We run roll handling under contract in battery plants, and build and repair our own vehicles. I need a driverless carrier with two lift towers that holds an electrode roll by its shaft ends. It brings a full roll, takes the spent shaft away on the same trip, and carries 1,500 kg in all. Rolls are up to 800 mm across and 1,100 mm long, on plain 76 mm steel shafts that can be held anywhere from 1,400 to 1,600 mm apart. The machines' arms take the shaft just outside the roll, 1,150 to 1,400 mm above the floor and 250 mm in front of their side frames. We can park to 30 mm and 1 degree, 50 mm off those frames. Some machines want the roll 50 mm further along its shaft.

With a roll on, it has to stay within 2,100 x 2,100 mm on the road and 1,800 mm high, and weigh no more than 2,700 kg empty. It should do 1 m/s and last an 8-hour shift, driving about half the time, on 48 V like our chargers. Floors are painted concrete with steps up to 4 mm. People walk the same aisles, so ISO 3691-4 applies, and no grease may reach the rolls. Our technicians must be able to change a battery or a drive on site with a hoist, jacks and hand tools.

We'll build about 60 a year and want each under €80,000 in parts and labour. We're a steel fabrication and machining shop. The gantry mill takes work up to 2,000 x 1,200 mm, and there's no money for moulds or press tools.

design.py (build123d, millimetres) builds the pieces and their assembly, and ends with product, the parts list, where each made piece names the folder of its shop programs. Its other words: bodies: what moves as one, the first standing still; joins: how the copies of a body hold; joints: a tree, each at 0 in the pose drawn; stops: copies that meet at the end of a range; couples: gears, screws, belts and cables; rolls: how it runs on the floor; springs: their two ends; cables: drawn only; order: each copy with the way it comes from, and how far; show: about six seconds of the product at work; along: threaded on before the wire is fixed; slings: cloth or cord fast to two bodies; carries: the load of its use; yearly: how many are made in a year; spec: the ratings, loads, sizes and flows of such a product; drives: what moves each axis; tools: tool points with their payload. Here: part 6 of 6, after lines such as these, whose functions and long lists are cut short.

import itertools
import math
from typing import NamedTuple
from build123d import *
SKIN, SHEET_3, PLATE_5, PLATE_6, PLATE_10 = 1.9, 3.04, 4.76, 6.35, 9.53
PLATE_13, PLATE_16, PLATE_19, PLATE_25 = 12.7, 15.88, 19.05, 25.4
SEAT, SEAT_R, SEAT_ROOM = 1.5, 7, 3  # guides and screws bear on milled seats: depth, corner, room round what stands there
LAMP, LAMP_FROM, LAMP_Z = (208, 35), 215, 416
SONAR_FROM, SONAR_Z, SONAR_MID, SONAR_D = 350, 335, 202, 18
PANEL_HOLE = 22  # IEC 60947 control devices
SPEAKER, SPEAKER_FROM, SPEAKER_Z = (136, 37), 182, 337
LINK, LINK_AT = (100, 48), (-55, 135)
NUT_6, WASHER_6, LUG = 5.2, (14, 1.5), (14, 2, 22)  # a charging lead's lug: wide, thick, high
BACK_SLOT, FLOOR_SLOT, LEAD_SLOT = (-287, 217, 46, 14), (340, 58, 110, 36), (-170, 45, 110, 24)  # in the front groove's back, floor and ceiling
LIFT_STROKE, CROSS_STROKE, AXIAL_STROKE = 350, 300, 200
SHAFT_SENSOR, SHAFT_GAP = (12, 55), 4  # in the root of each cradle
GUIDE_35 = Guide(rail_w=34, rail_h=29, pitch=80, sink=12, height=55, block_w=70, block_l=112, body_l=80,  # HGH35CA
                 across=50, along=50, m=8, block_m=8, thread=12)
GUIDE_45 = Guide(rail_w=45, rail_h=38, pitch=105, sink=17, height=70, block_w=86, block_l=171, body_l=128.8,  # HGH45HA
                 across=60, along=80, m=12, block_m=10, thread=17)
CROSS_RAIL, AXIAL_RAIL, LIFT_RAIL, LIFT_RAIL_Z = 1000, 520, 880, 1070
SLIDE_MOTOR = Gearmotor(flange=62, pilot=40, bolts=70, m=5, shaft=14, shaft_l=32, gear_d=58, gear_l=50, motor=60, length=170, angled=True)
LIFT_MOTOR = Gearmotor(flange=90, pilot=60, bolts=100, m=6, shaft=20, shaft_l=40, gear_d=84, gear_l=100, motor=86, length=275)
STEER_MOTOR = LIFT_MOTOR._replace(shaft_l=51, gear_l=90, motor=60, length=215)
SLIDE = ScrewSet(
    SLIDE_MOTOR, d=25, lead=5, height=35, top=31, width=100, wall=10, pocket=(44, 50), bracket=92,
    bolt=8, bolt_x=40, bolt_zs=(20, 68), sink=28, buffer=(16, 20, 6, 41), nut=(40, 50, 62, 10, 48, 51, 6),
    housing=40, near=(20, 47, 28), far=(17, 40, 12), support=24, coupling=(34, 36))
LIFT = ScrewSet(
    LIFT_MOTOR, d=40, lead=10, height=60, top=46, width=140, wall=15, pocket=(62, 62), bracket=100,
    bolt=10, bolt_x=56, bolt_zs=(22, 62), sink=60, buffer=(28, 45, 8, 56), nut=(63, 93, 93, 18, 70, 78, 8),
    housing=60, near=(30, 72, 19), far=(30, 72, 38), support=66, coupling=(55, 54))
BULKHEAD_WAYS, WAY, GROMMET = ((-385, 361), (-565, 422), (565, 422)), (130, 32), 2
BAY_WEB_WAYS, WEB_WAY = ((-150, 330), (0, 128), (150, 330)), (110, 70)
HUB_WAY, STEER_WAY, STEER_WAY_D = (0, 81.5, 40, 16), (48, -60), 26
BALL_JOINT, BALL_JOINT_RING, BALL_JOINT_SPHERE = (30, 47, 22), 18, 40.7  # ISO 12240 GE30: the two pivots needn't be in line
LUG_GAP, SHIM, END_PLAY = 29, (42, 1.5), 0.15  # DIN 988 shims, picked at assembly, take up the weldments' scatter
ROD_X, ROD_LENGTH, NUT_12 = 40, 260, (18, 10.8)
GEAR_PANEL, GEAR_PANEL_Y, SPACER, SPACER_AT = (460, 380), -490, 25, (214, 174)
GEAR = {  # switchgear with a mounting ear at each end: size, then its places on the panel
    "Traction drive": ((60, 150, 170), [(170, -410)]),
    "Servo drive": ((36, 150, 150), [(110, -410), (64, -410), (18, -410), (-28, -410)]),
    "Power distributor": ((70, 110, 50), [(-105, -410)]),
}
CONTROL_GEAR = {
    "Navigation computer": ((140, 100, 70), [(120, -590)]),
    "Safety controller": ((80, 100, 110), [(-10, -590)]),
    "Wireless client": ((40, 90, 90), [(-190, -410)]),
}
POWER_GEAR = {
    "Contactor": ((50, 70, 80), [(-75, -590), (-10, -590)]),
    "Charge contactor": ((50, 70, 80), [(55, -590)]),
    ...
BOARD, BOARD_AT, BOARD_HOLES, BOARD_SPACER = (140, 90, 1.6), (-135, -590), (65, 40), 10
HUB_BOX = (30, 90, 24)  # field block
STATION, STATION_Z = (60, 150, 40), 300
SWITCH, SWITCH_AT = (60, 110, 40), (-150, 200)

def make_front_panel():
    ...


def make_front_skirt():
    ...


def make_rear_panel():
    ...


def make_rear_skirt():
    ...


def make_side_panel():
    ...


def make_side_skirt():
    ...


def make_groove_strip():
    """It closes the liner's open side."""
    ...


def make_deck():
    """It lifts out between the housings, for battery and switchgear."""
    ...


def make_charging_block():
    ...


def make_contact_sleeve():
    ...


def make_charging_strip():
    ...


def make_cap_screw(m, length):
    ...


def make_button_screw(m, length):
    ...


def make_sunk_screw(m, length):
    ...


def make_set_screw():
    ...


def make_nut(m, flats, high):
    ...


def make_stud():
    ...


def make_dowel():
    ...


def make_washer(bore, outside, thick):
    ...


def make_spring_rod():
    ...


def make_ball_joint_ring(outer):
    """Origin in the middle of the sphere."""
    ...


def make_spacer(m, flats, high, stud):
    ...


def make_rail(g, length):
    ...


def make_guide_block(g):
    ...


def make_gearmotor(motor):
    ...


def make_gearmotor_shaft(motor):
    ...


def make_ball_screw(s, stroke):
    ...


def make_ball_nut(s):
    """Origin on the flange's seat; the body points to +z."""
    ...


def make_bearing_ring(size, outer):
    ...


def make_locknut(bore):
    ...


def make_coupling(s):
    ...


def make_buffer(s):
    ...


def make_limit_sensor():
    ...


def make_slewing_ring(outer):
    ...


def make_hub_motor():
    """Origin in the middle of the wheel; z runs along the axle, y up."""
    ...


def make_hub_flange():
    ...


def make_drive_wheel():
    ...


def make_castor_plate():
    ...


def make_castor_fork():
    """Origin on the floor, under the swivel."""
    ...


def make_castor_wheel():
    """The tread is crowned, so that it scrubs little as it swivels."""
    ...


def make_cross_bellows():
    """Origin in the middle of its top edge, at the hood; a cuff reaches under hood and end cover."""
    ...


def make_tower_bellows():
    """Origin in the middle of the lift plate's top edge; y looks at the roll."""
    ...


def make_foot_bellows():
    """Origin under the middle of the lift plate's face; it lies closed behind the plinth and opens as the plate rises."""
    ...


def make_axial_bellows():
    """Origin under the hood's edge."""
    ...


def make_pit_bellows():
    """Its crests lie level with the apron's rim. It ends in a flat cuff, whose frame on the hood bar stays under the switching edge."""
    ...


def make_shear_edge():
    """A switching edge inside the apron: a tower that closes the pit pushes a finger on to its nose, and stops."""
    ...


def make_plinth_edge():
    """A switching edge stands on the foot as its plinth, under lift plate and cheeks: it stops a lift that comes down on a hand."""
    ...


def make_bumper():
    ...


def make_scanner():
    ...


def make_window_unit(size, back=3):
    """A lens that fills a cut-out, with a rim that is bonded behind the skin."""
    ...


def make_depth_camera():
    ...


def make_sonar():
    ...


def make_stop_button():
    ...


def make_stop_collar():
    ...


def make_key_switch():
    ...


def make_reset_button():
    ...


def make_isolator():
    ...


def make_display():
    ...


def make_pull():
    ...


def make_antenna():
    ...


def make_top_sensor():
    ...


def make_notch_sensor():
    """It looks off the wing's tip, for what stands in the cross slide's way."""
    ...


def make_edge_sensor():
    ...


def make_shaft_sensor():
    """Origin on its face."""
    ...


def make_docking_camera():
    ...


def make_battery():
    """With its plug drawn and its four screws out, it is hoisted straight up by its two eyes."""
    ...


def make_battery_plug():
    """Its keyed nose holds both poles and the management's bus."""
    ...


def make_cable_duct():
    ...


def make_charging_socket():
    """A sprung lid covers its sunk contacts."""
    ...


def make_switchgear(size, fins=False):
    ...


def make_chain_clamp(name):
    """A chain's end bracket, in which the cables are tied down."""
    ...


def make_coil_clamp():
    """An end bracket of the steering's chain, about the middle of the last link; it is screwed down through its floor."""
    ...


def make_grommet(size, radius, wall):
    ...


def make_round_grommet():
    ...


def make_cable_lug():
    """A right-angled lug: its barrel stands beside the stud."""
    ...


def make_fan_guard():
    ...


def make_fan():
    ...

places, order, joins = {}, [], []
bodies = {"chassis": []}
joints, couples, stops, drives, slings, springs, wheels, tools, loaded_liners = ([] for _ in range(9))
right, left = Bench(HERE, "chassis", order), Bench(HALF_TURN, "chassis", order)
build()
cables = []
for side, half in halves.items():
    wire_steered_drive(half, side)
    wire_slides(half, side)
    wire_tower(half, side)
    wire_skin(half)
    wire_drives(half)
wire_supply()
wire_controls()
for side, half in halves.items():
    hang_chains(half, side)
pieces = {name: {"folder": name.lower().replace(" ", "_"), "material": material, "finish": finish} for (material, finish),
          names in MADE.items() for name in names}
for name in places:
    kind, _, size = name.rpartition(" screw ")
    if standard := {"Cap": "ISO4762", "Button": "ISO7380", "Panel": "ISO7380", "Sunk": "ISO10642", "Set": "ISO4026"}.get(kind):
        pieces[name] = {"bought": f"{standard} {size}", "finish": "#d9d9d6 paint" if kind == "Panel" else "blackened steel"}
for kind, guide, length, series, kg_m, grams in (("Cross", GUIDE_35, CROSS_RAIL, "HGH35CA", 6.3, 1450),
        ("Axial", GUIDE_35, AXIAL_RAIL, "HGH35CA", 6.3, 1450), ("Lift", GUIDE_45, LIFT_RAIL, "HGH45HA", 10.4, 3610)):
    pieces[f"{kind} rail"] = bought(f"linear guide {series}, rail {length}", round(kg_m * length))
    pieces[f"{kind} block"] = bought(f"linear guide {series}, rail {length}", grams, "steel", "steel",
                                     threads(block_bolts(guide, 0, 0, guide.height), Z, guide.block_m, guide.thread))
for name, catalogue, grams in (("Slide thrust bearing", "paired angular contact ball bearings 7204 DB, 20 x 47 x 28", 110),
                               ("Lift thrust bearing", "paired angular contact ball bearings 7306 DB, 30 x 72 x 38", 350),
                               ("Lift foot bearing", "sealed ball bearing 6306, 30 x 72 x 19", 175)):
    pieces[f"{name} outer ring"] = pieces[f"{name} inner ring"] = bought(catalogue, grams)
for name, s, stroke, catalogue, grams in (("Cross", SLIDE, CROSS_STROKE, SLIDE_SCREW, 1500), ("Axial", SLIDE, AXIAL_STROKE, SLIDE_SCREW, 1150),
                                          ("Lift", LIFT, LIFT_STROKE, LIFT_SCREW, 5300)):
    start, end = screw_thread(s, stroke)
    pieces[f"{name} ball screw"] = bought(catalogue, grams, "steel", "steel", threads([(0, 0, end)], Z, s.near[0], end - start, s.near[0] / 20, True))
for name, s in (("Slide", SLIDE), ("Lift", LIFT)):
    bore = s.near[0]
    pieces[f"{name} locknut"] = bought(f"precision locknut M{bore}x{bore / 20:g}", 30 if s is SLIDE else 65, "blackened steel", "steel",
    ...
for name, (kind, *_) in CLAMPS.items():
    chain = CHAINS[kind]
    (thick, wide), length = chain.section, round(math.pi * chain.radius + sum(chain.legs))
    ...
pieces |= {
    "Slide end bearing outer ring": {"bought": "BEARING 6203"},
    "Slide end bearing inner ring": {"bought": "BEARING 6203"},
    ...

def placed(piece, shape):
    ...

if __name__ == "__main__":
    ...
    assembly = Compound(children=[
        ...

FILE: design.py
        *placed("Groove strip", make_groove_strip()),  # Groove strip
        *placed("Side skirt", make_side_skirt()),  # Side skirt
        *placed("Side panel", make_side_panel()),  # Side panel
        *placed("Front skirt", make_front_skirt()),  # Front skirt
        *placed("Front panel", make_front_panel()),  # Front panel
        *placed("Charging block", make_charging_block()),  # Charging block
        *placed("Charging strip", make_charging_strip()),  # Charging strip
        *placed("Contact sleeve", make_contact_sleeve()),  # Contact sleeve
        *placed("Rear skirt", make_rear_skirt()),  # Rear skirt
        *placed("Rear panel", make_rear_panel()),  # Rear panel
        *placed("Deck", make_deck()),  # Deck
        *placed("Fan", make_fan()),  # Fan
        *placed("Fan guard", make_fan_guard()),  # Fan guard
        *placed("I-O station", make_switchgear(STATION)),  # I-O station
        *placed("Bulkhead grommet", make_grommet(WAY, 12, PLATE_10)),  # Bulkhead grommet
        *placed("Web grommet", make_grommet(WEB_WAY, 12, PLATE_10)),  # Web grommet
        *placed("Sensor hub", make_switchgear(HUB_BOX)),  # Sensor hub
        *placed("Camera switch", make_switchgear(HUB_BOX)),  # Camera switch
        *placed("Ethernet switch", make_switchgear(SWITCH)),  # Ethernet switch
        *placed("Panel spacer", make_spacer(6, 10, SPACER, 6)),  # Panel spacer
        *placed("Traction drive", make_switchgear(GEAR["Traction drive"][0], True)),  # Traction drive
        *placed("Servo drive", make_switchgear(GEAR["Servo drive"][0], True)),  # Servo drive
        *placed("Power distributor", make_switchgear(GEAR["Power distributor"][0])),  # Power distributor
        *placed("Navigation computer", make_switchgear(CONTROL_GEAR["Navigation computer"][0])),  # Navigation computer
        *placed("Safety controller", make_switchgear(CONTROL_GEAR["Safety controller"][0])),  # Safety controller
        *placed("Wireless client", make_switchgear(CONTROL_GEAR["Wireless client"][0])),  # Wireless client
        *placed("Board spacer", make_spacer(3, 5.5, BOARD_SPACER, 4.5)),  # Board spacer
        *placed("Contactor", make_switchgear(POWER_GEAR["Contactor"][0])),  # Contactor
        *placed("Charge contactor", make_switchgear(POWER_GEAR["Charge contactor"][0])),  # Charge contactor
        *placed("Charge fuse", make_switchgear(POWER_GEAR["Charge fuse"][0])),  # Charge fuse
        *placed("Main fuse", make_switchgear(POWER_GEAR["Main fuse"][0])),  # Main fuse
        *placed("Control fuse", make_switchgear(POWER_GEAR["Control fuse"][0])),  # Control fuse
        *placed("Precharge unit", make_switchgear(POWER_GEAR["Precharge unit"][0])),  # Precharge unit
        *placed("Converter", make_switchgear(POWER_GEAR["Converter"][0])),  # Converter
        *placed("Slewing outer ring", make_slewing_ring(True)),  # Slewing outer ring
        *placed("Slewing inner ring", make_slewing_ring(False)),  # Slewing inner ring
        *placed("Round grommet", make_round_grommet()),  # Round grommet

        *placed("Hub grommet", make_grommet(HUB_WAY[2:], SEAT_R, PLATE_19)),  # Hub grommet
        *placed("Steering gearmotor", make_gearmotor(STEER_MOTOR)),  # Steering gearmotor
        *placed("Steering motor shaft", make_gearmotor_shaft(STEER_MOTOR)),  # Steering motor shaft
        *placed("Hub gearmotor", make_hub_motor()),  # Hub gearmotor
        *placed("Hub flange", make_hub_flange()),  # Hub flange
        *placed("Drive wheel", make_drive_wheel()),  # Drive wheel
        *placed("Castor wheel", make_castor_wheel()),  # Castor wheel
        *placed("Castor plate", make_castor_plate()),  # Castor plate
        *placed("Castor fork", make_castor_fork()),  # Castor fork
        *placed("Pivot shim", make_washer(BALL_JOINT[0], *SHIM)),  # Pivot shim
        *placed("Pivot bearing outer ring", make_ball_joint_ring(True)),  # Pivot bearing outer ring
        *placed("Pivot bearing inner ring", make_ball_joint_ring(False)),  # Pivot bearing inner ring
        *placed("Spring rod", make_spring_rod()),  # Spring rod
        *placed("Nut M12", make_nut(12, *NUT_12)),  # Nut M12
        *placed("Laser scanner", make_scanner()),  # Laser scanner
        *placed("Battery", make_battery()),  # Battery
        *placed("Battery plug", make_battery_plug()),  # Battery plug
        *placed("Cable duct", make_cable_duct()),  # Cable duct
        *placed("Charging socket", make_charging_socket()),  # Charging socket
        *placed("Cross rail", make_rail(GUIDE_35, CROSS_RAIL)),  # Cross rail
        *placed("Cross block", make_guide_block(GUIDE_35)),  # Cross block
        *placed("Limit sensor", make_limit_sensor()),  # Limit sensor
        *placed("Cross ball screw", make_ball_screw(SLIDE, CROSS_STROKE)),  # Cross ball screw
        *placed("Slide ball nut", make_ball_nut(SLIDE)),  # Slide ball nut
        *placed("Slide end bearing outer ring", make_bearing_ring(SLIDE.far, True)),  # Slide end bearing outer ring
        *placed("Slide end bearing inner ring", make_bearing_ring(SLIDE.far, False)),  # Slide end bearing inner ring
        *placed("Slide thrust bearing outer ring", make_bearing_ring(SLIDE.near, True)),  # Slide thrust bearing outer ring
        *placed("Slide thrust bearing inner ring", make_bearing_ring(SLIDE.near, False)),  # Slide thrust bearing inner ring
        *placed("Slide buffer", make_buffer(SLIDE)),  # Slide buffer
        *placed("Slide locknut", make_locknut(SLIDE.near[0])),  # Slide locknut
        *placed("Slide coupling", make_coupling(SLIDE)),  # Slide coupling
        *placed("Slide gearmotor", make_gearmotor(SLIDE_MOTOR)),  # Slide gearmotor
        *placed("Slide motor shaft", make_gearmotor_shaft(SLIDE_MOTOR)),  # Slide motor shaft
        *placed("Bed clamp", make_chain_clamp("Bed clamp")),  # Bed clamp
        *placed("Hanging clamp", make_chain_clamp("Hanging clamp")),  # Hanging clamp
        *placed("Saddle clamp", make_chain_clamp("Saddle clamp")),  # Saddle clamp
        *placed("Base clamp", make_chain_clamp("Base clamp")),  # Base clamp
        *placed("Plate clamp", make_chain_clamp("Plate clamp")),  # Plate clamp
        *placed("Web clamp", make_chain_clamp("Web clamp")),  # Web clamp
        *placed("Rocker clamp", make_coil_clamp()),  # Rocker clamp
        *placed("Drum clamp", make_coil_clamp()),  # Drum clamp
        *placed("Axial rail", make_rail(GUIDE_35, AXIAL_RAIL)),  # Axial rail
        *placed("Axial block", make_guide_block(GUIDE_35)),  # Axial block
        *placed("Axial ball screw", make_ball_screw(SLIDE, AXIAL_STROKE)),  # Axial ball screw
        *placed("Dowel", make_dowel()),  # Dowel
        *placed("Cross bellows", make_cross_bellows()),  # Cross bellows
        *placed("Foot bellows", make_foot_bellows()),  # Foot bellows
        *placed("Lift rail", make_rail(GUIDE_45, LIFT_RAIL)),  # Lift rail
        *placed("Lift block", make_guide_block(GUIDE_45)),  # Lift block
        *placed("Lift ball screw", make_ball_screw(LIFT, LIFT_STROKE)),  # Lift ball screw
        *placed("Lift ball nut", make_ball_nut(LIFT)),  # Lift ball nut
        *placed("Lift foot bearing outer ring", make_bearing_ring(LIFT.near, True)),  # Lift foot bearing outer ring
        *placed("Lift foot bearing inner ring", make_bearing_ring(LIFT.near, False)),  # Lift foot bearing inner ring
        *placed("Lift buffer", make_buffer(LIFT)),  # Lift buffer
        *placed("Lift thrust bearing outer ring", make_bearing_ring(LIFT.far, True)),  # Lift thrust bearing outer ring
        *placed("Lift thrust bearing inner ring", make_bearing_ring(LIFT.far, False)),  # Lift thrust bearing inner ring
        *placed("Lift locknut", make_locknut(LIFT.far[0])),  # Lift locknut
        *placed("Lift coupling", make_coupling(LIFT)),  # Lift coupling
        *placed("Lift gearmotor", make_gearmotor(LIFT_MOTOR)),  # Lift gearmotor
        *placed("Lift motor shaft", make_gearmotor_shaft(LIFT_MOTOR)),  # Lift motor shaft
        *placed("Notch sensor", make_notch_sensor()),  # Notch sensor
        *placed("Edge sensor", make_edge_sensor()),  # Edge sensor
        *placed("Shaft sensor", make_shaft_sensor()),  # Shaft sensor
        *placed("Shaft sensor nut", make_nut(SHAFT_SENSOR[0], 17, 4)),  # Shaft sensor nut
        *placed("Docking camera", make_docking_camera()),  # Docking camera
        *placed("Tower bellows", make_tower_bellows()),  # Tower bellows
        *placed("Top sensor", make_top_sensor()),  # Top sensor
        *placed("Pull", make_pull()),  # Pull
        *placed("Axial bellows", make_axial_bellows()),  # Axial bellows
        *placed("Pit bellows", make_pit_bellows()),  # Pit bellows
        *placed("Shear edge", make_shear_edge()),  # Shear edge
        *placed("Plinth edge", make_plinth_edge()),  # Plinth edge
        *placed("Signal lamp", make_window_unit(LAMP)),  # Signal lamp
        *placed("Ultrasonic sensor", make_sonar()),  # Ultrasonic sensor
        *placed("Sensor nut", make_nut(SONAR_D, 24, 4)),  # Sensor nut
        *placed("Stud", make_stud()),  # Stud
        *placed("Nut M4", make_nut(4, 7, 3.2)),  # Nut M4
        *placed("Stop collar", make_stop_collar()),  # Stop collar
        *placed("Stop button", make_stop_button()),  # Stop button
        *placed("Button nut", make_nut(PANEL_HOLE, 28, 6)),  # Button nut
        *placed("Speaker", make_window_unit(SPEAKER, 25)),  # Speaker
        *placed("Depth camera", make_depth_camera()),  # Depth camera
        *placed("Optical link", make_window_unit(LINK, 25)),  # Optical link
        *placed("Lead grommet", make_grommet(LEAD_SLOT[2:], 8, SKIN)),  # Lead grommet
        *placed("Display", make_display()),  # Display
        *placed("Key switch", make_key_switch()),  # Key switch
        *placed("Nut M6", make_nut(6, 10, NUT_6)),  # Nut M6
        *placed("Cable lug", make_cable_lug()),  # Cable lug
        *placed("Spring washer", make_washer(6.4, *WASHER_6)),  # Spring washer
        *placed("Bumper", make_bumper()),  # Bumper
        *placed("Isolator", make_isolator()),  # Isolator
        *placed("Reset button", make_reset_button()),  # Reset button
        *placed("Antenna", make_antenna()),  # Antenna
        *placed("Button screw M4x12", make_button_screw(4, 12)),  # Button screw M4x12
        *placed("Button screw M5x10", make_button_screw(5, 10)),  # Button screw M5x10
        *placed("Button screw M5x12", make_button_screw(5, 12)),  # Button screw M5x12
        *placed("Button screw M6x12", make_button_screw(6, 12)),  # Button screw M6x12
        *placed("Button screw M6x16", make_button_screw(6, 16)),  # Button screw M6x16
        *placed("Cap screw M3x8", make_cap_screw(3, 8)),  # Cap screw M3x8
        *placed("Cap screw M4x10", make_cap_screw(4, 10)),  # Cap screw M4x10
        *placed("Cap screw M4x12", make_cap_screw(4, 12)),  # Cap screw M4x12
        *placed("Cap screw M4x16", make_cap_screw(4, 16)),  # Cap screw M4x16
        *placed("Cap screw M4x35", make_cap_screw(4, 35)),  # Cap screw M4x35
        *placed("Cap screw M5x10", make_cap_screw(5, 10)),  # Cap screw M5x10
        *placed("Cap screw M5x12", make_cap_screw(5, 12)),  # Cap screw M5x12
        *placed("Cap screw M5x16", make_cap_screw(5, 16)),  # Cap screw M5x16
        *placed("Cap screw M5x25", make_cap_screw(5, 25)),  # Cap screw M5x25
        *placed("Cap screw M5x40", make_cap_screw(5, 40)),  # Cap screw M5x40
        *placed("Cap screw M6x14", make_cap_screw(6, 14)),  # Cap screw M6x14
        *placed("Cap screw M6x16", make_cap_screw(6, 16)),  # Cap screw M6x16
        *placed("Cap screw M6x20", make_cap_screw(6, 20)),  # Cap screw M6x20
        *placed("Cap screw M8x16", make_cap_screw(8, 16)),  # Cap screw M8x16
        *placed("Cap screw M8x20", make_cap_screw(8, 20)),  # Cap screw M8x20
        *placed("Cap screw M8x25", make_cap_screw(8, 25)),  # Cap screw M8x25
        *placed("Cap screw M8x30", make_cap_screw(8, 30)),  # Cap screw M8x30
        *placed("Cap screw M8x35", make_cap_screw(8, 35)),  # Cap screw M8x35
        *placed("Cap screw M8x40", make_cap_screw(8, 40)),  # Cap screw M8x40
        *placed("Cap screw M8x45", make_cap_screw(8, 45)),  # Cap screw M8x45
        *placed("Cap screw M8x50", make_cap_screw(8, 50)),  # Cap screw M8x50
        *placed("Cap screw M10x20", make_cap_screw(10, 20)),  # Cap screw M10x20
        *placed("Cap screw M10x25", make_cap_screw(10, 25)),  # Cap screw M10x25
        *placed("Cap screw M10x30", make_cap_screw(10, 30)),  # Cap screw M10x30
        *placed("Cap screw M10x35", make_cap_screw(10, 35)),  # Cap screw M10x35
        *placed("Cap screw M10x60", make_cap_screw(10, 60)),  # Cap screw M10x60
        *placed("Cap screw M12x25", make_cap_screw(12, 25)),  # Cap screw M12x25
        *placed("Cap screw M12x40", make_cap_screw(12, 40)),  # Cap screw M12x40
        *placed("Cap screw M16x35", make_cap_screw(16, 35)),  # Cap screw M16x35
        *placed("Panel screw M6x10", make_button_screw(6, 10)),  # Panel screw M6x10
        *placed("Set screw M6x12", make_set_screw()),  # Set screw M6x12
        *placed("Sunk screw M4x12", make_sunk_screw(4, 12)),  # Sunk screw M4x12
        *placed("Sunk screw M4x16", make_sunk_screw(4, 16)),  # Sunk screw M4x16
        *placed("Sunk screw M5x35", make_sunk_screw(5, 35)),  # Sunk screw M5x35
        *placed("Sunk screw M6x30", make_sunk_screw(6, 30)),  # Sunk screw M6x30
    ])

product = {
    "name": "Twin-tower roll AGV",
    "yearly": 60,
    "pieces": pieces,
    "bodies": bodies,
    "joins": joins,
    "joints": joints,
    "stops": stops,
    "couples": couples,
    "slings": slings,
    "springs": springs,
    "drives": drives,
    "tools": tools,
    "rolls": {"along": [1, 0, 0], "wheels": wheels},
    "cables": cables,
    "order": order,
    "carries": [{"on": loaded_liners, "newtons": 14700}],
    # The size is taken over the bumper: display, key and charging plate stand up to 18 beyond it.
    "spec": {"size": [1900, 1700, 1600], "grams": 2400000, "volts": 48, "run_hours": 8},
    "show": [
        {"move": {"roll": 500}, "seconds": 1},
        {"move": {"right cross": -150, "left cross": -150, "right axial": -80, "left axial": -80}, "seconds": 1},
        {"move": {"right lift": 350, "left lift": 350}, "seconds": 1.3},
        {"move": {"right cross": 0, "left cross": 0, "right steer": 90, "left steer": 90}, "seconds": 1},
        {"move": {"right lift": 0, "left lift": 0, "right steer": 0, "left steer": 0}, "seconds": 1},
        {"move": {"roll": 0, "right axial": 0, "left axial": 0}, "seconds": 1},
    ],
}
